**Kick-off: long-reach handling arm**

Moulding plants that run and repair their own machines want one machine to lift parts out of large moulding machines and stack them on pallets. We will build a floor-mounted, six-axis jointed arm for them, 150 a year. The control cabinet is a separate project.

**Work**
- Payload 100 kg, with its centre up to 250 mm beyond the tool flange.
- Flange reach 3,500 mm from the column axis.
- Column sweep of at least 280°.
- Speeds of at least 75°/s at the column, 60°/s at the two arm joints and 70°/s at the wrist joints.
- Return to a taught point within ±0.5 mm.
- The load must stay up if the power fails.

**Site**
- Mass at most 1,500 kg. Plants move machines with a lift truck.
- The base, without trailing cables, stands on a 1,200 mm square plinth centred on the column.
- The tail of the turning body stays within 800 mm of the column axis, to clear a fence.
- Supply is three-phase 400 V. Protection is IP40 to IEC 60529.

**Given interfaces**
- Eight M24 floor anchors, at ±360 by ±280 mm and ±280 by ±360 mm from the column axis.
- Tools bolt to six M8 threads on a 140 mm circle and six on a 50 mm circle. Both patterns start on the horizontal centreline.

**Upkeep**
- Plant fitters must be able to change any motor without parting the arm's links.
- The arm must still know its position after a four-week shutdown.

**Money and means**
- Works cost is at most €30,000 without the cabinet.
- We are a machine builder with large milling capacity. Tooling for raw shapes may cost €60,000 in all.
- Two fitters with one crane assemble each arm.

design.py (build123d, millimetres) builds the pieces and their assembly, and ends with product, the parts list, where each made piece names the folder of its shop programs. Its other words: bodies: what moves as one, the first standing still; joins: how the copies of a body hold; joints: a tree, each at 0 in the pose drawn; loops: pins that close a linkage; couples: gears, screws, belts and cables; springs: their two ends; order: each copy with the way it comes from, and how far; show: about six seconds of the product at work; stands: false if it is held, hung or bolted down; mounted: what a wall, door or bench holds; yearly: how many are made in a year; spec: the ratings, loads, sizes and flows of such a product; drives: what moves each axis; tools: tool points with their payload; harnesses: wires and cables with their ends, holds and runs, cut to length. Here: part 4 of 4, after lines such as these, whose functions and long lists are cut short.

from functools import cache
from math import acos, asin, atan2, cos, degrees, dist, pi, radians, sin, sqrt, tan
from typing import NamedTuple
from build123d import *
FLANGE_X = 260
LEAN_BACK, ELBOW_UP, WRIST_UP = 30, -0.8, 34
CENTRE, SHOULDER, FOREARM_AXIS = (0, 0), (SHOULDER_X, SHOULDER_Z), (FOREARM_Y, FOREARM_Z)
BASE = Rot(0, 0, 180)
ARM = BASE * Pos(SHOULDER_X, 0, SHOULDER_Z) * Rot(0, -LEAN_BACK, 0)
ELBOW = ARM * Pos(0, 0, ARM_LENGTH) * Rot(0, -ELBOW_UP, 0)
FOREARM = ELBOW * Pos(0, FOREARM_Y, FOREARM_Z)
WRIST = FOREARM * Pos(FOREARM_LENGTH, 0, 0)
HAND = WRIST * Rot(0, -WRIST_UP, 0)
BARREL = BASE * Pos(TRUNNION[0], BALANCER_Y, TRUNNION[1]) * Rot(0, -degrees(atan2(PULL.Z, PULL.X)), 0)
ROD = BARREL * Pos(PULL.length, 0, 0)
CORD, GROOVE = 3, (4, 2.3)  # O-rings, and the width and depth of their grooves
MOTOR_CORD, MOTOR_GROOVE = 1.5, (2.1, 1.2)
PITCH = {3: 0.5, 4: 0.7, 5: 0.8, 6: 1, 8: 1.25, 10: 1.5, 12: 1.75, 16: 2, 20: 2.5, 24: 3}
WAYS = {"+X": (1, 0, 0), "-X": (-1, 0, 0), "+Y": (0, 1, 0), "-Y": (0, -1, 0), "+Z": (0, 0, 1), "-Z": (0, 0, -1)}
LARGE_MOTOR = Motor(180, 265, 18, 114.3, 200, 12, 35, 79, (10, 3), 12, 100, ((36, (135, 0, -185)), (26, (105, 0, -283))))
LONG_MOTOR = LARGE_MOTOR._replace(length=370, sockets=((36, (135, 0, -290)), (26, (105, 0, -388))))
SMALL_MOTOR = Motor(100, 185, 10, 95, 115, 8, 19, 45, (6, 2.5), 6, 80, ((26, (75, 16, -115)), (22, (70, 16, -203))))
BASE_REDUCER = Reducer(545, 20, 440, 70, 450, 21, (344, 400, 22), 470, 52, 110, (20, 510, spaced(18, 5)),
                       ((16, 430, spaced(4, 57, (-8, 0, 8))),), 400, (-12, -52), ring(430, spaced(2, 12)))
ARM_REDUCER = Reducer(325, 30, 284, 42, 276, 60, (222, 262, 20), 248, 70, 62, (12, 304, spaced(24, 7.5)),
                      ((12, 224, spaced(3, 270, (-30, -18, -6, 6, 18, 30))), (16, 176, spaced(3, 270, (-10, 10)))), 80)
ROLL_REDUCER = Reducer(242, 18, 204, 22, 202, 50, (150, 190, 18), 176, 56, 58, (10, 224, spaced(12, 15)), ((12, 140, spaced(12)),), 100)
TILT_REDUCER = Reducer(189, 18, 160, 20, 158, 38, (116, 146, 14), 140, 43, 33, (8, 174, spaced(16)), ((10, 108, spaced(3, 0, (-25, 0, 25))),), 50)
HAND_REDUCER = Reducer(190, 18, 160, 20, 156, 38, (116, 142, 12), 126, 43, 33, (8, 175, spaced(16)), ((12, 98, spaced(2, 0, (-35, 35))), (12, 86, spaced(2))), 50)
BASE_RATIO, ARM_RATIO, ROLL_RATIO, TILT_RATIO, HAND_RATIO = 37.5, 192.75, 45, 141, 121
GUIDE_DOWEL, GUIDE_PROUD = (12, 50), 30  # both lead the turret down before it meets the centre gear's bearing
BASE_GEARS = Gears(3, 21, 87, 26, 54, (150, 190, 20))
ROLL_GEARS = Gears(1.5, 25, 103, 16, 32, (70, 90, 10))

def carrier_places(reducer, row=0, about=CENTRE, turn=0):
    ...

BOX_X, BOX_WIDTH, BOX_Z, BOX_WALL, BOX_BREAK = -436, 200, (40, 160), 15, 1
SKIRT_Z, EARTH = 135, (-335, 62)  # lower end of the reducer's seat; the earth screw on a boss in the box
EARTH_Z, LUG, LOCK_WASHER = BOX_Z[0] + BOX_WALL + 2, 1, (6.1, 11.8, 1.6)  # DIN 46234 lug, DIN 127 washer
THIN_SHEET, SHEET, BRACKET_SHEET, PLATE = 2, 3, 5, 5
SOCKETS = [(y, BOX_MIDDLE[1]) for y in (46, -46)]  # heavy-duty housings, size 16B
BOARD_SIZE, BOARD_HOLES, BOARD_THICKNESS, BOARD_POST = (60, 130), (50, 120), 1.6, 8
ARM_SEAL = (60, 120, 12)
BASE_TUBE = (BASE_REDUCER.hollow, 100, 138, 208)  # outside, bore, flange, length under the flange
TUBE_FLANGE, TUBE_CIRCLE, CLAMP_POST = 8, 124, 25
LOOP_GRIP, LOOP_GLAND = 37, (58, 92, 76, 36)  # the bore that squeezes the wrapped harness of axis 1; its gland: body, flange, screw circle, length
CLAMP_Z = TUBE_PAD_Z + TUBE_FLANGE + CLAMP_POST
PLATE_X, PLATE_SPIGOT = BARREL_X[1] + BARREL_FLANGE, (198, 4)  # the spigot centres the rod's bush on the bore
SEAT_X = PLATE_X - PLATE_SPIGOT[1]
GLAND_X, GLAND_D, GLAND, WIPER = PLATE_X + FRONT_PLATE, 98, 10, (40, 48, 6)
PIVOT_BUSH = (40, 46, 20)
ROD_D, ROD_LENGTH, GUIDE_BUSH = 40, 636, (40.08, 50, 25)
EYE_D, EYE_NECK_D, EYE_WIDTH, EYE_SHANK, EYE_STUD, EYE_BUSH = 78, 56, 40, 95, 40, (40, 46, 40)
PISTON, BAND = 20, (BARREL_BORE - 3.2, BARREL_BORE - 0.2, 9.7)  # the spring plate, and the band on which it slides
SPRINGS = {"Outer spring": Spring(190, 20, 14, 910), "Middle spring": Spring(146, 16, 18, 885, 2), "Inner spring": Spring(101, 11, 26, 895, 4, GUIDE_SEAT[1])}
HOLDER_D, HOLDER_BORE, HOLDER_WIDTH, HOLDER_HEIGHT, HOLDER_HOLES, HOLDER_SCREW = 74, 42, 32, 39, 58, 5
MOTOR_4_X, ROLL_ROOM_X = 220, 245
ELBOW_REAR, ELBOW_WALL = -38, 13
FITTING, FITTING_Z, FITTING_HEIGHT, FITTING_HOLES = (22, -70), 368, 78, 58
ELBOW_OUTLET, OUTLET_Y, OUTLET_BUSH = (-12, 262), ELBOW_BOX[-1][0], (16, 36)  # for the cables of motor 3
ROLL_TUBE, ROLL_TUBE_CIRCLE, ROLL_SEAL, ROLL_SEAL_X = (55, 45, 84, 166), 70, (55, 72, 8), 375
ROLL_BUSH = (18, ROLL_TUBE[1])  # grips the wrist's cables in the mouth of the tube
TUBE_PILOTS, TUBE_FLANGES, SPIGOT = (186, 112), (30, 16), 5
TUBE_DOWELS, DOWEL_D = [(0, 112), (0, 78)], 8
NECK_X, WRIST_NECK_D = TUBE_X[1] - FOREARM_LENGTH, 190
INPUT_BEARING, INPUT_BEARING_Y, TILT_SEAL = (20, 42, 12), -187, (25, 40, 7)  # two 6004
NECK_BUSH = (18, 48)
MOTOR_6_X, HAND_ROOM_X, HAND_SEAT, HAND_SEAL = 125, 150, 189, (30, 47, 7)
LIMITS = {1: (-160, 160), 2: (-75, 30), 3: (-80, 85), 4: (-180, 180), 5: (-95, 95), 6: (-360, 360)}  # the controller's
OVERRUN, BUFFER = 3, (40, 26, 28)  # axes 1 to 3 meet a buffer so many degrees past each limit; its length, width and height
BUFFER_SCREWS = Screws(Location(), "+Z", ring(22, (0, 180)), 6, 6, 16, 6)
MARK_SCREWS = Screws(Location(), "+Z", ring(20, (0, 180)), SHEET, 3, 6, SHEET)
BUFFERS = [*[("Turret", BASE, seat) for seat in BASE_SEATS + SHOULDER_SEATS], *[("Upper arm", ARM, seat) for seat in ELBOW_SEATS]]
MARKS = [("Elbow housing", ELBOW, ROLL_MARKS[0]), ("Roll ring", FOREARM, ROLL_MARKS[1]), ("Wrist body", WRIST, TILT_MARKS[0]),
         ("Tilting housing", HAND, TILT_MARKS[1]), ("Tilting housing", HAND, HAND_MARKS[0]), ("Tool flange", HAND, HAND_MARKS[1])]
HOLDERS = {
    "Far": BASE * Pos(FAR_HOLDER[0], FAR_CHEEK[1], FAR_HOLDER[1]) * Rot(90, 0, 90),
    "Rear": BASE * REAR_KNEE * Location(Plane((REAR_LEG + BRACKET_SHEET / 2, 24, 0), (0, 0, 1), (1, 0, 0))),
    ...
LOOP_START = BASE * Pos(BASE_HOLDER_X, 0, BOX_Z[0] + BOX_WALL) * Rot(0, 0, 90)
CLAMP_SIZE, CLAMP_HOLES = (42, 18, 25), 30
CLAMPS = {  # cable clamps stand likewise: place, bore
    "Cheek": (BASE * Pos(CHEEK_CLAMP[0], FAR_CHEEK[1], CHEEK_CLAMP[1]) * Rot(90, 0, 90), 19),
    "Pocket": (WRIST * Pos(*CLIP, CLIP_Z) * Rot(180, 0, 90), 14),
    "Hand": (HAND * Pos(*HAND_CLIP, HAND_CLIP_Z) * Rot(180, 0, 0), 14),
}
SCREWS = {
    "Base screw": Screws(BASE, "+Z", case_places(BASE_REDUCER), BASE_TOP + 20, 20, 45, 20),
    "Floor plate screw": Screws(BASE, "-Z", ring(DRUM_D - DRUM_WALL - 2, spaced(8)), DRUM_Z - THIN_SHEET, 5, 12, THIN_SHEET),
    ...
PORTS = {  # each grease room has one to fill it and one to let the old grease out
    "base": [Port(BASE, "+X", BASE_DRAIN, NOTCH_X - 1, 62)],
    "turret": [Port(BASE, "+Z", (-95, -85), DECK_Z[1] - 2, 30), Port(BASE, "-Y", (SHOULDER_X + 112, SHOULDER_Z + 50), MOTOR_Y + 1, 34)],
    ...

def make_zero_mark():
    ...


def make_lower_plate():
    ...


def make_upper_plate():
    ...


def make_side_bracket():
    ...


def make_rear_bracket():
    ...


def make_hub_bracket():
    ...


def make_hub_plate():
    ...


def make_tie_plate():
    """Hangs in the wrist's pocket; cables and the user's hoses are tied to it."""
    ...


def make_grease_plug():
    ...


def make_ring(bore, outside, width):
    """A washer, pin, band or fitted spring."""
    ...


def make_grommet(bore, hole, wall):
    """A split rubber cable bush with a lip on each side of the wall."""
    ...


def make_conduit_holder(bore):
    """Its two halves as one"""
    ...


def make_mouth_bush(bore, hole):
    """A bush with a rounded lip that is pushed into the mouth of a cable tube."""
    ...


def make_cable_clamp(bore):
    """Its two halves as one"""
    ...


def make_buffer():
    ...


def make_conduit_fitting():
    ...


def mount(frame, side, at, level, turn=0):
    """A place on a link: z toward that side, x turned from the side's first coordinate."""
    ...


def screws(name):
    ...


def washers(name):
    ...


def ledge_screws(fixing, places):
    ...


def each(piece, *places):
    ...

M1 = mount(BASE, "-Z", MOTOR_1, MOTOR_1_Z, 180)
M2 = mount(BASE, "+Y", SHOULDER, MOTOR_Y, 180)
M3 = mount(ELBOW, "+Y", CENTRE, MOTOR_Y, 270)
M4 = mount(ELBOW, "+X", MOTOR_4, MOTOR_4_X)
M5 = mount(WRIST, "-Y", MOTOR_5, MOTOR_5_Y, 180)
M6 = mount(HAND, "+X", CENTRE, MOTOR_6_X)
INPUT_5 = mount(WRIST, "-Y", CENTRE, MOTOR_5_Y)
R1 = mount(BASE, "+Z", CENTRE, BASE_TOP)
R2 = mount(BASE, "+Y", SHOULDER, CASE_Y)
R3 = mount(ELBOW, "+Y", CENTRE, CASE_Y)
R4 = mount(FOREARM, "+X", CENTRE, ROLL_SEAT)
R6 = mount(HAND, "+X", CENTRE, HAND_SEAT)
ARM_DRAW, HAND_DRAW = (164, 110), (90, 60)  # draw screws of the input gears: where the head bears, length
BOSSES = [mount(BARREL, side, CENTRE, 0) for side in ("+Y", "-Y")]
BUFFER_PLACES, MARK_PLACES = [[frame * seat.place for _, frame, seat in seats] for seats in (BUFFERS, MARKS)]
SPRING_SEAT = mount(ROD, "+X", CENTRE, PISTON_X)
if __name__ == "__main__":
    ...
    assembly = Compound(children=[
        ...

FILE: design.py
        LOOP_START * make_conduit_holder(LOOP_GRIP),  # Loop holder-1
        BASE * make_rear_bracket(),  # Rear bracket-1
        BASE * make_side_bracket(),  # Side bracket-1
        ARM * make_lower_plate(),  # Lower plate-1
        ARM * make_upper_plate(),  # Upper plate-1
        ARM * make_hub_bracket(),  # Hub bracket-1
        ARM * make_hub_plate(),  # Hub plate-1
        *each(make_conduit_holder(HOLDER_BORE), *HOLDERS.values()),  # Conduit holder
        mount(ELBOW, "+Z", FITTING, FITTING_Z) * make_conduit_fitting(),  # Conduit fitting-1
        mount(ELBOW, "-Y", ELBOW_OUTLET, OUTLET_Y + ELBOW_WALL) * make_grommet(*OUTLET_BUSH, ELBOW_WALL),  # Outlet bush-1
        mount(FOREARM, "-X", CENTRE, MOTOR_4_X - TUBE_FLANGE) * make_mouth_bush(*ROLL_BUSH),  # Roll bush-1
        mount(WRIST, "+X", CENTRE, NECK_X - SPIGOT) * make_grommet(*NECK_BUSH, 5 + SPIGOT),  # Neck bush-1
        WRIST * make_tie_plate(),  # Tie plate-1
        CLAMPS["Cheek"][0] * make_cable_clamp(CLAMPS["Cheek"][1]),  # Cheek clamp-1
        CLAMPS["Pocket"][0] * make_cable_clamp(CLAMPS["Pocket"][1]),  # Pocket clamp-1
        CLAMPS["Hand"][0] * make_cable_clamp(CLAMPS["Hand"][1]),  # Hand clamp-1
        # buffers, marks, plugs and screws
        *each(make_buffer(), *BUFFER_PLACES),  # Buffer
        *ledge_screws(BUFFER_SCREWS, BUFFER_PLACES),  # Buffer screw
        *each(make_zero_mark(), *MARK_PLACES),  # Zero mark
        *ledge_screws(MARK_SCREWS, MARK_PLACES),  # Mark screw
        *each(make_grease_plug(), *[mount(*port[:4]) for body in PORTS.values() for port in body]),  # Grease plug
        *washers("Tilt carrier screw"),  # Tilt carrier washer
        *washers("Forearm screw"),  # Forearm washer
        *washers("Wrist screw"),  # Wrist washer
        *washers("Motor plate screw"),  # Motor plate washer
        mount(BASE, "+Z", EARTH, EARTH_Z + LUG) * make_ring(*LOCK_WASHER),  # Earth lock washer-1
        *screws("Earth screw"),  # Earth screw
        *screws("Base screw"),  # Base screw
        *screws("Floor plate screw"),  # Floor plate screw
        *screws("Panel screw"),  # Panel screw
        *screws("Socket screw"),  # Socket screw
        *screws("Lid screw"),  # Lid screw
        *screws("Post screw"),  # Post screw
        *screws("Board screw"),  # Board screw
        *screws("Turret screw"),  # Turret screw
        *screws("Base tube screw"),  # Base tube screw
        *screws("Clamp plate screw"),  # Clamp plate screw
        *screws("Motor 1 screw"),  # Motor 1 screw
        *screws("Shoulder case screw"),  # Shoulder case screw
        *screws("Motor 2 screw"),  # Motor 2 screw
        *screws("Near trunnion screw"),  # Near trunnion screw
        *screws("Far trunnion screw"),  # Far trunnion screw
        *screws("Side bracket screw"),  # Side bracket screw
        *screws("Rear bracket screw"),  # Rear bracket screw
        *screws("Front plate screw"),  # Front plate screw
        *screws("Gland screw"),  # Gland screw
        *screws("Piston screw"),  # Piston screw
        *screws("Hub screw"),  # Hub screw
        *screws("Large hub screw"),  # Large hub screw
        *screws("Head screw"),  # Head screw
        *screws("Large head screw"),  # Large head screw
        *screws("Eye pin screw"),  # Eye pin screw
        *screws("Lower plate screw"),  # Lower plate screw
        *screws("Upper plate screw"),  # Upper plate screw
        *screws("Hub bracket screw"),  # Hub bracket screw
        *screws("Hub plate screw"),  # Hub plate screw
        *screws("Elbow case screw"),  # Elbow case screw
        *screws("Motor 3 screw"),  # Motor 3 screw
        *screws("Motor 4 screw"),  # Motor 4 screw
        *screws("Roll tube screw"),  # Roll tube screw
        *screws("Roll case screw"),  # Roll case screw
        *screws("Elbow cover screw"),  # Elbow cover screw
        *screws("Fitting screw"),  # Fitting screw
        *screws("Roll carrier screw"),  # Roll carrier screw
        *screws("Forearm screw"),  # Forearm screw
        *screws("Wrist screw"),  # Wrist screw
        *screws("Tilt case screw"),  # Tilt case screw
        *screws("Retainer screw"),  # Retainer screw
        *screws("Motor 5 screw"),  # Motor 5 screw
        *screws("Motor plate screw"),  # Motor plate screw
        *screws("Jack block screw"),  # Jack block screw
        *screws("Cheek clamp screw"),  # Cheek clamp screw
        *screws("Pocket clamp screw"),  # Pocket clamp screw
        *screws("Hand clamp screw"),  # Hand clamp screw
        *screws("Tie plate screw"),  # Tie plate screw
        *screws("Belt cover screw"),  # Belt cover screw
        *screws("Tilt carrier screw"),  # Tilt carrier screw
        *screws("Motor 6 screw"),  # Motor 6 screw
        *screws("Hand case screw"),  # Hand case screw
        *screws("Flange screw"),  # Flange screw
        *screws("Loop holder screw"),  # Loop holder screw
        *screws("Loop gland screw"),  # Loop gland screw
        *screws("Far holder screw"),  # Far holder screw
        *screws("Rear holder screw"),  # Rear holder screw
        *screws("Side holder screw"),  # Side holder screw
        *screws("Lower holder screw"),  # Lower holder screw
        *screws("Upper holder screw"),  # Upper holder screw
        *screws("Hub holder screw"),  # Hub holder screw
    ])


# ================================================================ product
def point(place, *at):
    return [round(v, 3) for v in (place * Pos(*(at or (0, 0, 0)))).position]


def way(place, side="+Z"):
    return [round(v, 6) for v in (place * Pos(WAYS.get(side, side))).position - place.position]


def one(*names):
    return [f"{name}-1" for name in names]


def many(name, count):
    return [f"{name}-{k + 1}" for k in range(count)]


def sets(*names):
    return [copy for name in names for copy in many(f"{name} screw", len(SCREWS[f"{name} screw"].at))]


def washers_of(name):
    return many(f"{name} washer", len(sets(name)))


def plugs(body):
    owners = [name for name, group in PORTS.items() for _ in group]
    return [f"Grease plug-{k + 1}" for k, name in enumerate(owners) if name == body]


def holder(name):
    return f"Conduit holder-{list(HOLDERS).index(name) + 1}"


def holders(*names):
    return [copy for name in names for copy in (holder(name), *sets(f"{name} holder"))]


def screwed_on(piece):
    """The buffers and zero marks on a piece: each copy, its two screws and its place."""
    kinds = (("Buffer", "Buffer screw", BUFFERS), ("Zero mark", "Mark screw", MARKS))
    return [(f"{name}-{k}", [f"{screw}-{2 * k - 1}", f"{screw}-{2 * k}"], frame * seat.place)
            for name, screw, seats in kinds for k, (owner, frame, seat) in enumerate(seats, 1) if owner == piece]


def dressed(*pieces):
    return [*one(*pieces), *[copy for piece in pieces for fitting, fixings, _ in screwed_on(piece) for copy in (fitting, *fixings)]]


MOTORS = {1: ("Large", 1), 2: ("Long", 1), 3: ("Large", 2), 4: ("Small", 1), 5: ("Small", 2), 6: ("Small", 3)}
REDUCERS = {1: ("Base", 1), 2: ("Arm", 1), 3: ("Arm", 2), 4: ("Roll", 1), 5: ("Tilt", 1), 6: ("Hand", 1)}


def motor(axis, part):
    return "{} motor {part}-{}".format(*MOTORS[axis], part=part)


def motor_case(axis):
    return [motor(axis, part) for part in ("housing", "stator", "brake", "encoder")]


def reducer_case(axis):
    size, k = REDUCERS[axis]
    underside = [("lower seal", 1), ("case O-ring", 2)] * (axis == 1)
    return [f"{size} reducer {part}-{n}" for part, n in (("case", k), ("seal", k), ("case O-ring", k), ("outer ring", 2 * k - 1), ("outer ring", 2 * k), *underside)]


def carrier(axis):
    size, k = REDUCERS[axis]
    return [f"{size} reducer {part}-{n}" for part, n in (("carrier", k), ("face O-ring", k), ("inner ring", 2 * k - 1), ("inner ring", 2 * k))]


# ---------------------------------------------------------------- pieces
RED, BLACK = "#e3161c paint", "#1d1d1f paint"


def made(material, finish, *names):
    return {name: {"folder": name.lower().replace(" ", "_"), "material": material, "finish": finish} for name in names}


def bought(name, material, finish, grams, *threads):
    return {"bought": name, "material": material, "finish": finish, "grams": round(grams, 1), **({"threads": list(threads)} if threads else {})}


def thread(d, start, end, at=CENTRE, male=False, pitch=0):
    return {"male": male, "d": d, "pitch": pitch or PITCH[d], "from": [*at, start], "to": [*at, end]}


def end_thread(sizes):
    return thread(sizes.end_screw, sizes.shaft_length, sizes.shaft_length - 3 * sizes.end_screw)


def motor_pieces(size, sizes, rating, grams):
    name = f"AC servo motor, {sizes.side} frame, 400 V {rating}, with 24 V brake, absolute encoder that also reports the winding's temperature, shaft seal and key"
    return {f"{size} motor housing": bought(name, "aluminium", BLACK, 0.24 * grams),
            f"{size} motor stator": bought(name, "steel", "copper", 0.40 * grams),
            f"{size} motor brake": bought(name, "steel", "zinc steel", 0.12 * grams),
            f"{size} motor encoder": bought(name, "PBT-GF30", "grey plastic", 0.01 * grams),
            f"{size} motor rotor": bought(name, "steel", "ground steel", 0.23 * grams, end_thread(sizes))}


def reducer_pieces(size, sizes, name, grams):
    holes = [thread(d, sizes.face, sizes.face - 1.8 * d, at) for row, (d, *_) in enumerate(sizes.carrier_holes) for at in carrier_places(sizes, row)]
    return {f"{size} reducer case": bought(name, "steel", "blackened steel", 0.28 * grams),
            f"{size} reducer carrier": bought(name, "steel", "ground steel", 0.648 * grams, *holes),
            f"{size} reducer outer ring": bought(name, "bearing steel", "ground steel", 0.015 * grams),
            f"{size} reducer inner ring": bought(name, "bearing steel", "ground steel", 0.02 * grams),
            f"{size} reducer seal": bought(name, "rubber NBR", "black rubber", 0.002 * grams),
            **{f"{size} reducer {part} O-ring": bought(name, "rubber NBR", "black rubber", 0.027 * d) for part, d in (("case", sizes.spigot_d), ("face", sizes.face_ring))}}


def bearing_pieces(piece, name, grams):
    return {f"{piece} {part} ring": bought(name, "bearing steel", "ground steel", share * grams) for part, share in (("outer", 0.65), ("inner", 0.35))}


def seal_piece(sizes, grams, kind="rotary shaft seal"):
    return bought("{} {} x {} x {}, NBR".format(kind, *sizes), "rubber NBR", "black rubber", grams)


def bush_piece(sizes, grams):
    return bought("graphite-plugged bronze bush {:.0f} x {} x {}".format(*sizes), "bronze", "bronze", grams)


def grommet_piece(sizes, grams):
    return bought("split rubber cable grommet, bore {}, hole {}".format(*sizes), "rubber NBR", "black rubber", grams)


BASE_UNIT = f"hollow cycloidal reducer 4400 N m, {BASE_RATIO}:1, sealed at both ends, with O-rings and a centre gear on two ball bearings"
ARM_UNIT = f"cycloidal reducer 4900 N m, {ARM_RATIO}:1, tilting moment 11000 N m, with input gear and O-rings"
ROLL_UNIT = f"hollow cycloidal reducer 1250 N m, {ROLL_RATIO}:1, tilting moment 4400 N m on taper rollers, with O-rings and a centre gear on two ball bearings"
TILT_UNIT = f"cycloidal reducer 784 N m, {TILT_RATIO}:1, tilting moment 2150 N m, with input shaft and O-rings"
HAND_UNIT = f"cycloidal reducer 412 N m, {HAND_RATIO}:1, tilting moment 1660 N m, with input gear and O-rings"
SOCKET_UNITS = {"Power": "heavy-duty modular bulkhead connector 16B, 500 V, 12 crimp contacts of 40 A, 24 of 10 A, earth and screen clamps, with lever",
                "Signal": "heavy-duty modular bulkhead connector 16B, 36 crimp contacts of 10 A, screen clamps, with lever"}
PIECES = {
    **made("ductile iron", BLACK, "Base"),
    **made("ductile iron", RED, "Turret", "Upper arm", "Elbow housing"),
    **made("aluminium A356", RED, "Forearm tube", "Wrist body", "Tilting housing"),
    **made("steel C45", "blackened steel", "Base cable tube", "Roll cable tube", "Roll ring", "Tool flange", "Spring plate", "Gland"),
    **made("alloy steel 42CrMo4", "blackened steel", "Trunnion pin", "Eye pin", "Rod eye", "Large end washer", "Small end washer"),
    **made("case-hardening steel 16MnCr5", "ground steel", "Base pinion", "Roll pinion"),
    **made("structural steel S355", BLACK, "Barrel", "Barrel flange", "End cap", "Trunnion boss", "Lifting saddle", "Front plate"),
    **made("hardened shaft steel", "blackened steel", "Rod"),
    **made("structural steel S355", "blackened steel", "Guide tube"),
    **made("spring steel", "blackened steel", *SPRINGS),
    **made("mild steel S235", BLACK, "Floor plate", "Socket panel", "Battery lid", "Clamp plate", "Elbow cover", "Tie plate"),
    **made("structural steel S355", BLACK, "Rear bracket", "Side bracket", "Hub bracket", "Hub plate", "Lower plate", "Upper plate"),
    **made("mild steel S235", "zinc steel", "Bearing retainer", "Motor plate", "Jack block"),
    **made("aluminium 5052-H32", BLACK, "Belt cover"),
    **made("mild steel S235", "blackened steel", "Zero mark"),
    **made("FR4", "green", "Battery board"),
    **motor_pieces("Large", LARGE_MOTOR, "4.4 kW, 28 N m, 16.5 A, 3000 rpm at most", 27000),
    **motor_pieces("Long", LONG_MOTOR, "5.5 kW, 35 N m, 20.8 A, 3000 rpm at most", 36000),
    **motor_pieces("Small", SMALL_MOTOR, "1.5 kW, 4.8 N m, 4.7 A, 3000 rpm", 6200),
    **reducer_pieces("Base", BASE_REDUCER, BASE_UNIT, 125000),
    **reducer_pieces("Arm", ARM_REDUCER, ARM_UNIT, 57000),
    **reducer_pieces("Roll", ROLL_REDUCER, ROLL_UNIT, 20000),
    **reducer_pieces("Tilt", TILT_REDUCER, TILT_UNIT, 9300),
    **reducer_pieces("Hand", HAND_REDUCER, HAND_UNIT, 9300),
    "Base reducer lower seal": bought(BASE_UNIT, "rubber NBR", "black rubber", 180),
    "Base centre gear": bought(BASE_UNIT, "steel", "ground steel", 13000),
    "Roll centre gear": bought(ROLL_UNIT, "steel", "ground steel", 2500),
    "Arm input gear": bought(ARM_UNIT, "steel", "ground steel", 1900),
    "Hand input gear": bought(HAND_UNIT, "steel", "ground steel", 270),
    "Tilt input shaft": bought(TILT_UNIT, "steel", "ground steel", 310, end_thread(SMALL_MOTOR)),
    "Input key": bought("parallel key DIN 6885 A 6 x 6 x 16", "steel C45", "steel", 4.2),
    **bearing_pieces("Base gear bearing", BASE_UNIT, 1150),
    **bearing_pieces("Roll gear bearing", ROLL_UNIT, 140),
    **bearing_pieces("Input bearing", "ball bearing 6004-2RS, 20 x 42 x 12", 69),
    "Arm input seal": seal_piece(ARM_SEAL, 130), "Roll tube seal": seal_piece(ROLL_SEAL, 32), "Tilt input seal": seal_piece(TILT_SEAL, 12),
    "Hand input seal": seal_piece(HAND_SEAL, 16), "Wiper": seal_piece(WIPER, 8, "rod wiper seal"),
    "Base tube O-ring": {"bought": f"ORING {BASE_TUBE[0] - 5}x{CORD}"}, "Roll tube O-ring": {"bought": f"ORING {ROLL_TUBE[0] - 5}x{CORD}"},
    **{f"Motor {axis} O-ring": {"bought": f"ORING {sizes.pilot:.0f}x{MOTOR_CORD}"} for axis, sizes in ((1, LARGE_MOTOR), (4, SMALL_MOTOR))},
    "Guide band": {**bought(f"piston guide strip {BAND[2]} x 1.5, bronze-filled PTFE, cut to length", "PTFE", "brown plastic", 19), "flexible": True},
    "Pivot bush": bush_piece(PIVOT_BUSH, 68), "Guide bush": bush_piece(GUIDE_BUSH, 150), "Eye bush": bush_piece(EYE_BUSH, 135),
    "Motor pulley": bought("timing pulley HTD 5M, 30 teeth, 15 mm belt, bore 19, keyway", "aluminium 6061", "aluminium", 95),
    "Input pulley": bought("timing pulley HTD 5M, 36 teeth, 15 mm belt, bore 19, keyway", "aluminium 6061", "aluminium", 115),
    "Belt": {**bought("timing belt round-tooth 5 mm, 15 wide, endless, 700 long, 140 teeth", "rubber", "black rubber", 36), "flexible": True},
    **{f"{name} socket": bought(unit, "aluminium", BLACK, 190) for name, unit in SOCKET_UNITS.items()},
    **{f"{name} socket lever": bought(unit, "steel", "zinc steel", 45) for name, unit in SOCKET_UNITS.items()},
    "Conduit holder": bought("conduit holder 42, clamping", "PA6", "black plastic", 95),
    "Loop holder": bought(f"conduit holder with rubber cable insert {LOOP_GRIP}, clamping", "PA6", "black plastic", 105),
    "Loop gland": bought(f"two-part flanged cable gland with rubber insert {LOOP_GRIP}, clamping", "PA6", "black plastic", 95),
    "Mouth bush": bought(f"push-in edge protection bush for a bore of {BASE_TUBE[1]}", "PA6", "black plastic", 44),
    "Buffer": bought("polyurethane stop buffer {} x {} x {}, 95 Shore A, with a steel foot moulded in".format(*BUFFER), "TPU", "#e8921a plastic", 60),
    **{f"{name} clamp": bought(f"two-part cable clamp {bore}", "PP", "black plastic", 13) for name, (_, bore) in CLAMPS.items()},
    "Conduit fitting": bought("flanged conduit gland 42 with strain relief", "PA6", "black plastic", 140),
    "Roll bush": grommet_piece(ROLL_BUSH, 38), "Outlet bush": grommet_piece(OUTLET_BUSH, 14), "Neck bush": grommet_piece(NECK_BUSH, 32),
    "Board post": bought("hexagon standoff M3 x 8, tapped through", "brass", "nickel", 1.4, thread(3, 0, BOARD_POST)),
    "Clamp post": bought("hexagon standoff M6 x 25, male and female", "steel", "zinc steel", 16, thread(6, CLAMP_POST, CLAMP_POST / 2), thread(6, 0, -6, male=True)),
    "Grease plug": bought("taper screw plug DIN 906 M10x1, hexagon socket 5", "mild steel S235", "zinc steel", 4, thread(10, 3, -5, male=True, pitch=1)),
    "Earth lock washer": bought("spring lock washer M6, DIN 127 B, 6.1 x 11.8 x 1.6", "zinc steel", "zinc steel", 0.9),
    **{f"{name} washer": {"bought": "ISO7089 M10"} for name in ("Tilt carrier", "Forearm", "Wrist")}, "Motor plate washer": {"bought": "ISO7089 M6"},  # 300 HV
    "Guide dowel": {"bought": "ISO2338 {}x{}".format(*GUIDE_DOWEL)},
    "Large end screw": {"bought": "ISO4762 M12x30"}, "Small end screw": {"bought": "ISO4762 M6x16"},
    "Arm draw screw": {"bought": f"ISO4762 M12x{ARM_DRAW[1]}"}, "Hand draw screw": {"bought": f"ISO4762 M6x{HAND_DRAW[1]}"},
    "Jack screw": {"bought": "ISO4017 M6x35"}, "Jack nut": {"bought": "ISO4032 M6"}, "Dowel": {"bought": f"ISO2338 {DOWEL_D}x20"},
    **{name: {"bought": f"ISO4762 M{s.size}x{s.length}", "finish": "zinc steel"} for name, s in {**SCREWS, "Buffer screw": BUFFER_SCREWS, "Mark screw": MARK_SCREWS}.items()},
}
for name, male, depth in (("Rod", False, EYE_STUD + 6), ("Rod eye", True, EYE_STUD)):
    PIECES[name]["threads"] = [{"male": male, "d": 24, "pitch": PITCH[24], "from": [-EYE_SHANK, 0, 0], "to": [-EYE_SHANK - depth, 0, 0]}]

# ---------------------------------------------------------------- bodies and joints
BODIES = {
    "base": one("Base"),
    "turret": [*dressed("Turret"), *one("Base cable tube", "Mouth bush", "Clamp plate", "Loop gland", "Motor 1 O-ring", "Arm input seal", "Rear bracket", "Side bracket", "Cheek clamp"),
               *carrier(1), *motor_case(1), *motor_case(2), *reducer_case(2), *holders("Far", "Rear", "Side"), *plugs("turret"),
               *many("Guide dowel", 2), *many("Base gear bearing outer ring", 2), *many("Base tube O-ring", 2), *many("Clamp post", 3), *many("Trunnion pin", 2),
               *sets("Turret", "Base tube", "Clamp plate", "Loop gland", "Motor 1", "Shoulder case", "Motor 2", "Near trunnion", "Far trunnion", "Side bracket", "Rear bracket", "Cheek clamp")],
    "upper arm": [*dressed("Upper arm"), *one("Eye pin", "Lower plate", "Upper plate", "Hub bracket", "Hub plate"), *carrier(2), *carrier(3), *holders("Lower", "Upper", "Hub"), *plugs("upper arm"),
                  *sets("Hub", "Large hub", "Head", "Large head", "Eye pin", "Lower plate", "Upper plate", "Hub bracket", "Hub plate")],
    "elbow": [*dressed("Elbow housing"), *one("Elbow cover", "Roll cable tube", "Roll tube O-ring", "Roll bush", "Motor 4 O-ring", "Conduit fitting", "Outlet bush"), "Arm input seal-2",
              *reducer_case(3), *motor_case(3), *reducer_case(4), *motor_case(4), *plugs("elbow"), *many("Roll gear bearing outer ring", 2),
              *sets("Elbow case", "Motor 3", "Motor 4", "Roll tube", "Roll case", "Elbow cover", "Fitting")],
    "forearm": [*dressed("Roll ring", "Forearm tube", "Wrist body"), *carrier(4), *reducer_case(5), *motor_case(5), *plugs("forearm"),
                *one("Roll tube seal", "Tilt input seal", "Bearing retainer", "Belt", "Motor plate", "Jack block", "Jack screw", "Jack nut", "Belt cover", "Neck bush", "Pocket clamp", "Tie plate"),
                *many("Dowel", 2), *many("Input bearing outer ring", 2), *washers_of("Forearm"), *washers_of("Wrist"), *washers_of("Motor plate"),
                *sets("Roll carrier", "Forearm", "Wrist", "Tilt case", "Retainer", "Motor 5", "Motor plate", "Jack block", "Belt cover", "Pocket clamp", "Tie plate")],
    "hand": [*dressed("Tilting housing"), *one("Hand input seal", "Hand clamp"), *carrier(5), *reducer_case(6), *motor_case(6), *plugs("hand"), *washers_of("Tilt carrier"),
             *sets("Tilt carrier", "Motor 6", "Hand case", "Hand clamp")],
    "flange": [*dressed("Tool flange"), *carrier(6), *sets("Flange")],
    "barrel": [*one("Barrel", "Barrel flange", "End cap", "Lifting saddle", "Front plate", "Guide bush", "Wiper", "Gland", *SPRINGS),
               *many("Trunnion boss", 2), *many("Pivot bush", 2), *sets("Front plate", "Gland")],
    "rod": [*one("Rod", "Rod eye", "Eye bush", "Spring plate", "Guide tube", "Guide band"), *sets("Piston")],
    "centre gear 1": [*one("Base centre gear"), *many("Base gear bearing inner ring", 2)],
    "rotor 1": [motor(1, "rotor"), *one("Base pinion", "Large end washer", "Large end screw")],
    "rotor 2": [motor(2, "rotor"), *one("Arm input gear", "Arm draw screw")],
    "rotor 3": [motor(3, "rotor"), "Arm input gear-2", "Arm draw screw-2"],
    "centre gear 4": [*one("Roll centre gear"), *many("Roll gear bearing inner ring", 2)],
    "rotor 4": [motor(4, "rotor"), *one("Roll pinion", "Small end washer", "Small end screw")],
    "input 5": [*one("Tilt input shaft", "Input key", "Input pulley"), *many("Input bearing inner ring", 2), "Small end washer-3", "Small end screw-3"],
    "rotor 5": [motor(5, "rotor"), "Motor pulley-1", "Small end washer-2", "Small end screw-2"],
    "rotor 6": [motor(6, "rotor"), *one("Hand input gear", "Hand draw screw")],
}


def hinge(name, on, moves, place, side="+Z", limits=None, drawn=0):
    joint = {"name": name, "type": "hinge", "on": on, "moves": moves, "at": point(place), "axis": way(place, side)}
    return {**joint, "range": [limit - drawn for limit in limits]} if limits else joint


JOINTS = [
    hinge("axis 1", "base", "turret", R1, "+Z", LIMITS[1]),
    hinge("axis 2", "turret", "upper arm", R2, "-Z", LIMITS[2], LEAN_BACK),
    hinge("axis 3", "upper arm", "elbow", R3, "-Z", LIMITS[3], ELBOW_UP),
    hinge("axis 4", "elbow", "forearm", R4, "+Z", LIMITS[4]),
    hinge("axis 5", "forearm", "hand", WRIST, "-Y", LIMITS[5], WRIST_UP),
    hinge("axis 6", "hand", "flange", R6, "+Z", LIMITS[6]),
    hinge("balancer swing", "turret", "barrel", BARREL, "+Y", (-36, 1)),
    {"name": "balancer stroke", "type": "slide", "on": "barrel", "moves": "rod", "at": point(BARREL, PLATE_X, 0, 0), "axis": way(BARREL, "+X"), "range": [-68, 146]},
    *[hinge(name, on, name, place) for name, on, place in (
        ("centre gear 1", "turret", R1), ("rotor 1", "turret", M1), ("rotor 2", "turret", M2), ("rotor 3", "elbow", M3), ("centre gear 4", "elbow", R4),
        ("rotor 4", "elbow", M4), ("input 5", "forearm", INPUT_5), ("rotor 5", "forearm", M5), ("rotor 6", "hand", M6))],
]


def geared(follows, axis, ratio, gear):
    return {"follows": follows, "drive": f"axis {axis}", "ratio": ratio, "between": [gear, carrier(axis)[0]], "unit": True}


COUPLES = [
    geared("centre gear 1", 1, BASE_RATIO, "Base centre gear-1"),
    {"follows": "rotor 1", "drive": "centre gear 1", "ratio": BASE_GEARS.wheel / BASE_GEARS.pinion, "between": one("Base pinion", "Base centre gear")},
    geared("rotor 2", 2, -ARM_RATIO, "Arm input gear-1"),
    geared("rotor 3", 3, ARM_RATIO, "Arm input gear-2"),
    geared("centre gear 4", 4, ROLL_RATIO, "Roll centre gear-1"),
    {"follows": "rotor 4", "drive": "centre gear 4", "ratio": -ROLL_GEARS.wheel / ROLL_GEARS.pinion, "between": one("Roll pinion", "Roll centre gear")},
    geared("input 5", 5, TILT_RATIO, "Tilt input shaft-1"),
    {"follows": "rotor 5", "drive": "input 5", "between": one("Motor pulley", "Input pulley"), "belt": "Belt-1"},
    geared("rotor 6", 6, HAND_RATIO, "Hand input gear-1"),
]
# At the joint: motor torque x ratio x 0.8, or the reducer's rating where that is less. Rated, peak, degrees a second.
# With 100 kg centred 250 beyond the flange, axis 2 holds 4300 N m at most beside the balancer (9600 without it), axis 3 holds 3800,
# axes 4 and 5 hold 545, and the bearings of axis 4 take a tilting moment of 2850.
PAYLOAD, LOAD_CENTRE = 100, 250
RATINGS = {1: (3480, 8700, 85), 2: (4900, 12250, 70), 3: (4300, 10750, 70), 4: (710, 1775, 82), 5: (650, 1625, 99), 6: (412, 1030, 124)}

JOINS = [
    *[[copy, "Barrel-1", "weld"] for copy in (*one("Barrel flange", "End cap", "Lifting saddle"), *many("Trunnion boss", 2))],  # MAG
    *[[f"Pivot bush-{k}", f"Trunnion boss-{k}", "press"] for k in (1, 2)],
    *[[*one(*pair), "press"] for pair in (
        ("Guide bush", "Front plate"), ("Eye bush", "Rod eye"), ("Wiper", "Gland"), ("Arm input seal", "Turret"), ("Roll tube seal", "Roll ring"), ("Tilt input seal", "Wrist body"),
        ("Hand input seal", "Tilting housing"), ("Dowel", "Roll ring"), ("Guide tube", "Spring plate"), ("Mouth bush", "Base cable tube"), ("Roll bush", "Roll cable tube"))],
    *[[copy, "Base reducer carrier-1", "press"] for copy in many("Guide dowel", 2)],
    ["Arm input seal-2", "Elbow housing-1", "press"], ["Dowel-2", "Wrist body-1", "press"],
]


# ---------------------------------------------------------------- order of assembly
def put(copies, place=None, side="+Z", travel=60):
    step = {"put": [copies] if isinstance(copies, str) else copies}
    return {**step, "from": way(place, side), "travel": travel} if place else step


def lead(copies, place, *moves):
    """Comes in by several straight moves, given from its place outward."""
    return {**put(copies), "path": [way(place, move) for move in moves]}


def drive(*names):
    return [put(sets(name), *SCREWS[f"{name} screw"][:2], SCREWS[f"{name} screw"].length + 2) for name in names]


def fit(copies, name, travel=30):
    """Lays a piece on from the side of its screws, and drives them."""
    return [put(copies, *SCREWS[f"{name} screw"][:2], travel), *drive(name)]


def group(name, *steps):
    return {"group": name, "steps": list(steps)}


def grease(body):
    return [put(copy, *port[:2], 12) for copy, port in zip(plugs(body), PORTS[body])]


def fit_holders(*names):
    return [step for name in names for step in fit(holder(name), f"{name} holder", 30)]


def dress(piece):
    return [step for fitting, fixings, place in screwed_on(piece) for step in (put(fitting, place, "+Z", 20), put(fixings, place, "+Z", 40))]


def dress_motor(axis, place, *on_shaft):
    return group(f"motor {axis}", put([*motor_case(axis), motor(axis, "rotor")]), *[put(copy, place, "+Z", 120) for copy in on_shaft])


def fit_motor(axis, place, travel, *on_shaft):
    return [dress_motor(axis, place, *on_shaft), *fit(f"@motor {axis}", f"Motor {axis}", travel)]


def bearing(name, k=1):
    return [f"{name} bearing {part} ring-{k}" for part in ("outer", "inner")]


def hollow_reducer(axis):
    size = REDUCERS[axis][0]
    return [*carrier(axis), *reducer_case(axis), f"{size} centre gear-1", *bearing(f"{size} gear", 1), *bearing(f"{size} gear", 2)]


# The base stands on an open stand, and is shut from below once the harness is in.
ORDER = [
    put("Base-1"), *grease("base"), lead("Loop holder-1", BASE, (-25, 0, 3), (0, 0, 150)), *drive("Loop holder"),
    group("earth", put("Earth screw-1"), put("Earth lock washer-1", BASE, "-Z", 15)), put("@earth", BASE, "+Z", 15),
    # The dowels are pressed in on the bench, with the carrier's lower collar on a ring anvil, so that the main bearings take no force.
    group("reducer 1", put(hollow_reducer(1)), put(many("Guide dowel", 2), BASE)), *fit("@reducer 1", "Base", 120),
    *fit("Turret-1", "Turret", 150),
    group("base tube", put("Base cable tube-1"), *[put(f"Base tube O-ring-{k}", BASE, "-Z", 230) for k in (1, 2)]),
    lead("@base tube", BASE, (0, 0, 212), (0, 120, 0), (0, 0, 500)),
    *[lead(copies, BASE, (0, 0, 60), (0, 120, 0), (0, 0, 500)) for copies in (sets("Base tube"), many("Clamp post", 3), "Clamp plate-1", sets("Clamp plate"), "Loop gland-1", sets("Loop gland"))],
    put("Mouth bush-1", BASE, "-Z", 130),
    *fit_motor(1, M1, 110, *one("Motor 1 O-ring", "Base pinion", "Large end washer", "Large end screw")),
    put("Arm input seal-1", BASE, "+Y", 120), *fit([*reducer_case(2), *carrier(2)], "Shoulder case", 60),
    *fit_motor(2, M2, 200, *one("Arm input gear", "Arm draw screw")),
    *dress("Turret"), *fit("Cheek clamp-1", "Cheek clamp"), *fit_holders("Far"), *grease("turret"),
    *fit("Upper arm-1", "Hub", 75), *drive("Large hub"), *dress("Upper arm"), *grease("upper arm"),
    group("elbow", put("Elbow housing-1"),
          put("Arm input seal-2", ELBOW, "+Y", 150), *fit([*reducer_case(3), *carrier(3)], "Elbow case", 90),
          *fit_motor(3, M3, 240, "Arm input gear-2", "Arm draw screw-2"),
          *fit(hollow_reducer(4), "Roll case", 90), *dress("Elbow housing"),
          group("roll tube", put("Roll cable tube-1"), put("Roll tube O-ring-1", ELBOW, "+X", 170)), *fit("@roll tube", "Roll tube", 440),
          *fit_motor(4, M4, 330, *one("Motor 4 O-ring", "Roll pinion", "Small end washer", "Small end screw")),
          *fit("Conduit fitting-1", "Fitting"), put("Outlet bush-1", ELBOW, "-Y", 25), *grease("elbow")),
    put("@elbow", ELBOW, "-Y", 60), *drive("Head", "Large head"),
    *fit("Roll ring-1", "Roll carrier", 90), put(one("Roll tube seal", "Dowel"), FOREARM, "+X", 25), *dress("Roll ring"),
    put("Roll bush-1", FOREARM, "-X", 280),
    put("Forearm tube-1", FOREARM, "+X", 30), *fit(washers_of("Forearm"), "Forearm"),
    group("wrist", put("Wrist body-1"), put("Dowel-2", WRIST, "-X", 25), *fit("Pocket clamp-1", "Pocket clamp", 10), *dress("Wrist body"),
          put("Tilt input seal-1", WRIST, "+Y", 40),
          *fit([*reducer_case(5), *carrier(5), "Tilt input shaft-1"], "Tilt case", 90),
          put(bearing("Input", 1), WRIST, "-Y"), put(bearing("Input", 2), WRIST, "-Y"), *fit("Bearing retainer-1", "Retainer", 40),
          lead("Input key-1", INPUT_5, (4, 0, 0), (0, 0, 60)),
          put("Tilting housing-1", HAND, "+Y"), *fit(washers_of("Tilt carrier"), "Tilt carrier"), *fit("Hand clamp-1", "Hand clamp", 10),
          put("Motor plate-1", WRIST, "-Y", 70), *fit(washers_of("Motor plate"), "Motor plate"), *grease("forearm"),
          group("jack", put("Jack screw-1"), put("Jack nut-1", WRIST, "-X", 40), put("Jack block-1", WRIST, "-X", 40)), *fit("@jack", "Jack block", 70),
          *fit([*motor_case(5), motor(5, "rotor")], "Motor 5", 330), lead("Tie plate-1", WRIST, (-24, 0, -8), (0, 200, 0)), *drive("Tie plate"),
          group("belt drive", put("Belt-1"), put(one("Motor pulley", "Input pulley"), WRIST, "-Y")), put("@belt drive", WRIST, "-Y"),
          put(["Small end washer-2", "Small end washer-3"], WRIST, "-Y", 20), put(["Small end screw-2", "Small end screw-3"], WRIST, "-Y", 30),
          *fit("Belt cover-1", "Belt cover"),
          put("Hand input seal-1", HAND, "-X", 30), dress_motor(6, M6, *one("Hand input gear", "Hand draw screw")),
          lead("@motor 6", HAND, (-100, 0, 0), (-30, 60, 0), (0, 300, 0)), lead(sets("Motor 6"), HAND, (-240, 0, 0), (0, 300, 0)),
          *fit([*reducer_case(6), *carrier(6)], "Hand case", 70), *fit("Tool flange-1", "Flange", 50),
          *dress("Tilting housing"), *dress("Tool flange"), *grease("hand")),
    put("@wrist", FOREARM, "+X", 30),
    *[lead(copy, FOREARM, (-42, 0, 0), (0, *at)) for copies in (washers_of("Wrist"), sets("Wrist")) for copy, at in zip(copies, SCREWS["Wrist screw"].at)],
    lead("Neck bush-1", WRIST, (80, 0, 0), (0, 200, 0)),
    group("barrel", put("Barrel-1"), put("Barrel flange-1", BARREL, "+X"), put("End cap-1", BARREL, "-X"), put("Lifting saddle-1", BARREL),
          *[put(f"{name}-{k + 1}", boss) for name in ("Trunnion boss", "Pivot bush") for k, boss in enumerate(BOSSES)]),
    # The eye is set with thread-locker, and a press holds the springs while their plate is screwed on.
    # A split collar between eye and gland, a tool, then holds the rod out until the eye is pinned
    group("spring pack", put("Front plate-1"), put("Guide bush-1", BARREL, "+X"),
          group("gland", put("Gland-1"), put("Wiper-1", BARREL, "-X")), *fit("@gland", "Gland"),
          put("Rod-1", BARREL, "-X", 160), put("Rod eye-1", BARREL, "+X"), put("Eye bush-1", BARREL, "+Y"),
          group("piston", put("Spring plate-1"), put("Guide tube-1", BARREL, "+X")),
          put(one(*SPRINGS), BARREL, "-X", 560), *fit("@piston", "Piston", 300), put("Guide band-1", BARREL, "-X", 20)),
    group("balancer", put("@barrel"), *fit("@spring pack", "Front plate", 600)),
    put("@balancer", BARREL, "-X", 110),
    *fit("Trunnion pin-1", "Near trunnion", 80), *fit("Trunnion pin-2", "Far trunnion", 80), *fit("Eye pin-1", "Eye pin", 150),
    *fit("Rear bracket-1", "Rear bracket"), *fit("Side bracket-1", "Side bracket"), *fit("Lower plate-1", "Lower plate"), *fit("Upper plate-1", "Upper plate"), *fit("Hub bracket-1", "Hub bracket", 70),
    *fit("Hub plate-1", "Hub plate"), *fit_holders("Rear", "Side", "Lower", "Upper", "Hub"), *fit("Floor plate-1", "Floor plate"),
    group("panel", put("Socket panel-1"), *[put(one(f"{name} socket", f"{name} socket lever"), BASE, "-X") for name in SOCKET_UNITS], *drive("Socket")), *fit("@panel", "Panel"),
    group("lid", put("Battery lid-1"), put(many("Board post", 4), BASE, "-Z"), *drive("Post"), *fit("Battery board-1", "Board")),
    lead("@lid", BASE, (0, 0, 34), (-300, 0, 0)), *drive("Lid"),
    *fit("Elbow cover-1", "Elbow cover"),
]

# ---------------------------------------------------------------- wiring
# The cabinet (3 x 400 V, 9.7 kVA) is left out; its two trailing cables plug into the sockets of the base.
#   Motor rails:  3 x 0 to 400 V from servo drives 1 to 6, at 16.5, 20.8, 16.5, 4.7, 4.7 and 4.7 A (2.5 times that for seconds), by power cables 1 to 6.
#   Brake rail:   24 V from the cabinet's supply, 4.5 A in all, switched by each drive's brake output, on a pair in the same power cable.
#   Encoder rail: 5 V, 0.2 A each, from the drive, by encoder cables 1 to 6; the longest loses 0.13 V. Their RS-485 pair carries
#                 the position and the winding's temperature, on which the drive trips.
#   Battery rail: 3.6 V, 0.1 mA each, from two lithium cells on the battery board, on the third pair of each encoder cable.
#   The cabinet's breakers and fuses guard the first three rails, and a fuse and a diode each cell. Each motor and the base have an earth wire of their own.
#   Each cable keeps its screen from plug to plug: it is clamped to the shell at the motor and at the base, and has a contact of its own in the elbow.
#   The stop buttons on cabinet and pendant drop the drives' contactors and the brake rail; the brakes are applied by springs.
# Shells, screen clamps and the socket's earth contact are numbered as pins
POWER_CABLES = {"Large": (16.5, 4, 1, 1, 12), "Long": (20.8, 6, 1, 1, 14), "Small": (4.7, 0.75, 0.5, 0.5, 8)}  # A and mm2 of motor and of brake, diameter
POWER_PLUGS = {"Large": "M23 8", "Long": "M40 8", "Small": "M17 7"}
ENCODER_LEADS = [("5V_", "red", 0.2), ("0V_", "black", 0.2), ("DATA_A", "blue", 0.05), ("DATA_B", "violet", 0.05), ("BAT", "orange", 0.01), ("BAT_0V_", "white", 0.01),
                 ("SIGNAL_SCREEN", "grey", 0)]
LEADS = len(ENCODER_LEADS)  # of each cable, with its screen
MOTOR_PLACES = {1: (M1, LARGE_MOTOR), 2: (M2, LONG_MOTOR), 3: (M3, LARGE_MOTOR), 4: (M4, SMALL_MOTOR), 5: (M5, SMALL_MOTOR), 6: (M6, SMALL_MOTOR)}
ANGLED = {"power 1": way(BASE, "+Y"), "power 2": way(BASE, "+Y"), "power 3": way(ELBOW, "-X"), "encoder 3": way(ELBOW, "-X"), "power 4": way(ELBOW, "-X"), "encoder 4": way(ELBOW, "+Z"),
          "power 6": way(HAND, (-0.87, 0, 0.5)), "encoder 6": way(HAND, "+Z")}
SOCKET_REAR = BOX_X - PLATE + 5
WRIST_AXES, ELBOW_PLUGS = (5, 6), {"wrist power": ("Mini-Fit 2x7", (100, -70, 250)), "wrist signal": ("Micro-Fit 2x7", (100, -70, 215))}

def motor_plugs(*axes):
    ends = {}
    for axis in axes:
        place, sizes = MOTOR_PLACES[axis]
        for name, plug, (_, mouth) in zip((f"power {axis}", f"encoder {axis}"), (POWER_PLUGS[MOTORS[axis][0]], "M12 8"), sizes.sockets):
            ends[name] = {"on": motor(axis, "housing"), "by": plug, "at": point(place, *mouth), "out": way(place, "+X"), "keyed": "by its length and a numbered sleeve",
                          **({"exit": ANGLED[name]} if name in ANGLED else {}), **({"after": "Neck bush-1"} if axis in WRIST_AXES else {})}
    return ends


def elbow_plugs(other, side):
    """One half of the two plug pairs at which the forearm parts from the arm."""
    return {name: {"by": plug, "mates": f"{other}.{name}", "body": "elbow", "at": point(ELBOW, *at), "out": way(ELBOW, side), "row": way(ELBOW)} for name, (plug, at) in ELBOW_PLUGS.items()}


def cable(kind, d, axis, leads, start, end):
    """Each end is a plug, and the number of cables before this one in it."""
    cores = [[f"{net}{axis}", str(LEADS * start[1] + k), str(LEADS * end[1] + k), colour, amps] for k, (net, colour, amps) in enumerate(leads, 1)]
    return {"kind": kind, "d": d, "from": start[0], "to": end[0], "cores": cores}


def power_cable(axis, *ends):
    amps, section, brake_amps, brake, d = POWER_CABLES[MOTORS[axis][0]]
    leads = [*[(net, colour, amps) for net, colour in zip("UVW", ("brown", "black", "grey"))], ("PE", "green-yellow", 0),
             ("BRAKE", f"red {brake} mm2", brake_amps), ("BRAKE_0V_", f"blue {brake} mm2", brake_amps), ("POWER_SCREEN", f"white {brake} mm2", 0)]
    return cable(f"4x{section}+2x{brake} screened robot cable", d, axis, leads, *ends)


def encoder_cable(axis, *ends):
    return cable("3x2x0.5 screened twisted-pair robot cable", 7, axis, ENCODER_LEADS, *ends)


def at_base(axis):
    return ("power", axis - 1), ("signal", axis - 1)


def at_elbow(axis):
    return [(name, WRIST_AXES.index(axis)) for name in ELBOW_PLUGS]


def at_motor(axis):
    return (f"power {axis}", 0), (f"encoder {axis}", 0)


def cables(axes, start, end):
    return [kind(axis, *ends) for axis in axes for kind, *ends in zip((power_cable, encoder_cable), start(axis), end(axis))]


def battery_wires(axis):
    """They are crimped into the signal socket's contacts together with the third pair of an encoder cable."""
    pair = [core for core in cables([axis], at_base, at_motor)[1]["cores"] if core[0].startswith("BAT")]
    return [[net + ">GND" * k, f"signal.{pin}", f"battery.{2 * axis - 1 + k}", f"0.25 mm2 {colour}", amps] for k, (net, pin, _, colour, amps) in enumerate(pair)]


def held(copy, place, at, along):
    return {"by": copy, "at": point(place, *at), "along": way(place, along)}


def led(place, *points):
    return [point(place, *at) for at in points]


def clamped(*names):
    return {name: held(f"{name} clamp-1", CLAMPS[name][0], (0, 0, CLAMP_SIZE[2] / 2), "+Y") for name in names}


# It is made up on the bench in its conduit, laid into the open holders, and its socket ends are fed down through axis 1.
ARM_HARNESS = {
    "name": "Arm harness", "after": holder("Hub"),
    "ends": {
        **{name.lower(): {"on": "Socket panel-1", "drawn": f"{name} socket-1", "by": f"heavy-duty {pins}", "at": point(BASE, SOCKET_REAR, *at), "out": way(BASE, "+X"),
                          "row": way(BASE), "amps": amps, "mm2": section, "fitted_in_place": True, "keyed": "by coding pins", "after": "@panel"}
           for name, at, (pins, amps, section) in zip(SOCKET_UNITS, SOCKETS, ((6 * LEADS + 1, 40, 6), (6 * LEADS, 10, 2.5)))},
        "earth": {"on": "Earth screw-1", "by": "ring M6", "at": point(BASE, *EARTH, EARTH_Z), "out": way(BASE, "-X"), "row": way(BASE)},
        "battery": {"board": "Battery board-1", "ref": "J1"},
        **motor_plugs(1, 2, 3, 4), **elbow_plugs("Forearm harness", "-X"),
    },
    "holds": {
        **{name: held(holder(name), place, (0, 0, HOLDER_HEIGHT), "+Y") for name, place in HOLDERS.items()}, **clamped("Cheek"),
        "Base": held("Loop holder-1", LOOP_START, (0, 0, HOLDER_HEIGHT), "+Y"),
        "Turret": held("Loop gland-1", BASE, (0, 0, CLAMP_Z), "+Z"),
        "Elbow": held("Conduit fitting-1", ELBOW, (*FITTING, FITTING_Z + FITTING_HEIGHT - 20), "+Z"),
        "Outlet": held("Outlet bush-1", ELBOW, (ELBOW_OUTLET[0], OUTLET_Y + ELBOW_WALL / 2, ELBOW_OUTLET[1]), "+Y"),
    },
    "runs": [
        ["power", 138, "Base"], ["power", 110, "earth"], ["signal", 142, "Base"], ["battery", 140, "signal"],
        # Torsion cables, laid up like a rope and greased under their wrap, so that the twist of axis 1 runs on into the loop.
        {"via": ["Base", 1540, *led(BASE, (-215, 30, 85), (-140, 150, 52), (0, 200, 38), (150, 150, 38), (210, 0, 38), (140, -140, 38), (0, -160, 38),
                                    (-90, -80, 46), (-60, -10, 90), (-10, 0, 160), (0, 0, 250)), "Turret"], "cover": "spiral"},
        ["Turret", 315, *led(BASE, (-30, -15, 470), (-110, -80, 530)), "power 1"],
        ["Turret", 470, *led(BASE, (-30, -10, 470), (-130, -60, 535), (-190, -120, 600)), "encoder 1"],
        ["Turret", 580, *led(BASE, (-50, -20, 465), (-160, -60, 495), (-225, -62, 575), (-150, -58, 650)), "Cheek"],
        ["Cheek", 500, *led(BASE, (100, -60, 650), (220, -170, 630)), "power 2"],
        ["Cheek", 625, *led(BASE, (90, -60, 655), (160, -200, 640), (180, -400, 620)), "encoder 2"],
        {"via": ["Turret", 400, *led(BASE, (-35, -18, 465), (-135, -65, 490)), "Far", 610, *led(BASE, (-420, -35, 405), (-480, 110, 390), (-440, 265, 384)), "Rear",
                 378, *led(BASE, (-230, 425, 384)), "Side",
                 985, *led(BASE, (250, 410, 400), (400, 380, 580), (330, 340, 800)), "Lower", 564, "Upper", 334, "Hub",
                 1140, *led(ELBOW, (0, 310, 350), (10, 240, 590), (18, 60, 640), (22, -60, 530)), "Elbow"], "cover": "conduit 32"},
        ["Elbow", 360, *led(ELBOW, (5, -100, 290), (-16, -190, 262)), "Outlet"],
        ["Outlet", 685, *led(ELBOW, (-70, -380, 210), (-160, -330, 40), (-130, -250, -140)), "power 3"],
        ["Outlet", 595, *led(ELBOW, (-60, -380, 210), (-130, -360, 40), (-110, -335, -110)), "encoder 3"],
        ["Elbow", 210, *led(ELBOW, (*FITTING, 340)), "power 4"], ["Elbow", 180, *led(ELBOW, (*FITTING, 340)), "encoder 4"],
        ["Elbow", 215, *led(ELBOW, (*FITTING, 340)), "wrist power"], ["Elbow", 250, *led(ELBOW, (*FITTING, 340)), "wrist signal"],
    ],
    "wires": [["PE", f"power.{6 * LEADS + 1}", "earth.1", "6 mm2 green-yellow"], *[wire for axis in MOTORS for wire in battery_wires(axis)]],
    "cables": cables((1, 2, 3, 4), at_base, at_motor) + cables(WRIST_AXES, at_base, at_elbow),
}
# It is drawn through the roll tube with its plugs on, before the forearm tube and the wrist are slid over it; the split bushes close round it.
FOREARM_HARNESS = {
    "name": "Forearm harness", "after": "Roll tube seal-1",
    "ends": {**elbow_plugs("Arm harness", "+X"), **motor_plugs(*WRIST_AXES)},
    "holds": {
        "Roll": {**held("Roll bush-1", FOREARM, (MOTOR_4_X, 0, 0), "+X"), "after": "Roll bush-1"},
        **{name: {**hold, "after": "Neck bush-1"} for name, hold in {"Neck": held("Neck bush-1", WRIST, (NECK_X, 0, 0), "+X"), **clamped("Pocket", "Hand")}.items()},
    },
    "runs": [
        ["wrist power", 125, "Roll"], ["wrist signal", 132, "Roll"],
        {"via": ["Roll", 965, "Neck"], "cover": "braid"},
        ["Neck", 120, "power 5"], ["Neck", 140, "encoder 5"], ["Neck", 186, "Pocket"],
        {"via": ["Pocket", 605, *led(WRIST, (-280, -10, 67), (-240, 90, 62), (-150, 190, 62), (-50, 150, 70)), "Hand"], "cover": "braid"},
        ["Hand", 335, *led(HAND, (15, -40, 72), (-30, -45, 70), (-70, 10, 72), (-70, 80, 66)), "power 6"],
        ["Hand", 315, *led(HAND, (15, -40, 72), (-30, -45, 70), (-75, 10, 80), (-80, 65, 85)), "encoder 6"],
    ],
    "cables": cables(WRIST_AXES, at_elbow, at_motor),
}

product = {
    "name": "Six-axis long-reach handling arm, 100 kg",
    "yearly": 150,
    "pieces": PIECES,
    "bodies": BODIES,
    "joins": JOINS,
    "joints": JOINTS,
    "loops": [{"between": ["rod", "upper arm"], "at": point(ROD), "axis": way(ROD, "+Y")}],
    "couples": COUPLES,
    "springs": [{"copy": f"{name}-1", "from": ["rod", point(SPRING_SEAT, 0, 0, spring.step)], "to": ["barrel", point(BARREL, SEAT_X + spring.recess, 0, 0)]}
                for name, spring in SPRINGS.items()],
    "drives": [{"joint": f"axis {axis}", "by": [motor(axis, "stator"), motor(axis, "rotor")], "rated": rated, "peak": peak, "speed": speed, "brake": True}
               for axis, (rated, peak, speed) in RATINGS.items()],
    "tools": [{"on": "Tool flange-1", "at": point(HAND, FLANGE_X, 0, 0), "payload_kg": PAYLOAD}],
    "order": ORDER,
    "harnesses": [ARM_HARNESS, FOREARM_HARNESS],
    "show": [
        {"move": {"axis 1": -45, "axis 2": -70, "axis 3": 10, "axis 5": -93}, "seconds": 1.6},
        {"move": {"axis 2": -40, "axis 3": 0, "axis 5": -113}, "seconds": 0.8},
        {"move": {"axis 1": 60, "axis 6": 120}, "seconds": 1.5},
        {"move": {"axis 2": -55, "axis 3": -20, "axis 5": -78}, "seconds": 0.8},
        {"move": {"axis 1": 20, "axis 2": -25, "axis 3": 25, "axis 4": 90, "axis 5": 20, "axis 6": 0}, "seconds": 1.4},
        {"move": {"axis 1": 0, "axis 2": 0, "axis 3": 0, "axis 4": 0, "axis 5": 0}, "seconds": 1.3},
    ],
    "stands": False,
    "mounted": one("Base"),
    "spec": {"grams": 1305000, "ip": 40, "volts": 400, "mates": [["Tool flange-1", "PCD 140"]],
             "loads": [{"on": "Tool flange-1", "newtons": round(9.81 * PAYLOAD), "way": [0, 0, -1], "at": point(HAND, FLANGE_X + LOAD_CENTRE, 0, 0)}]},
}
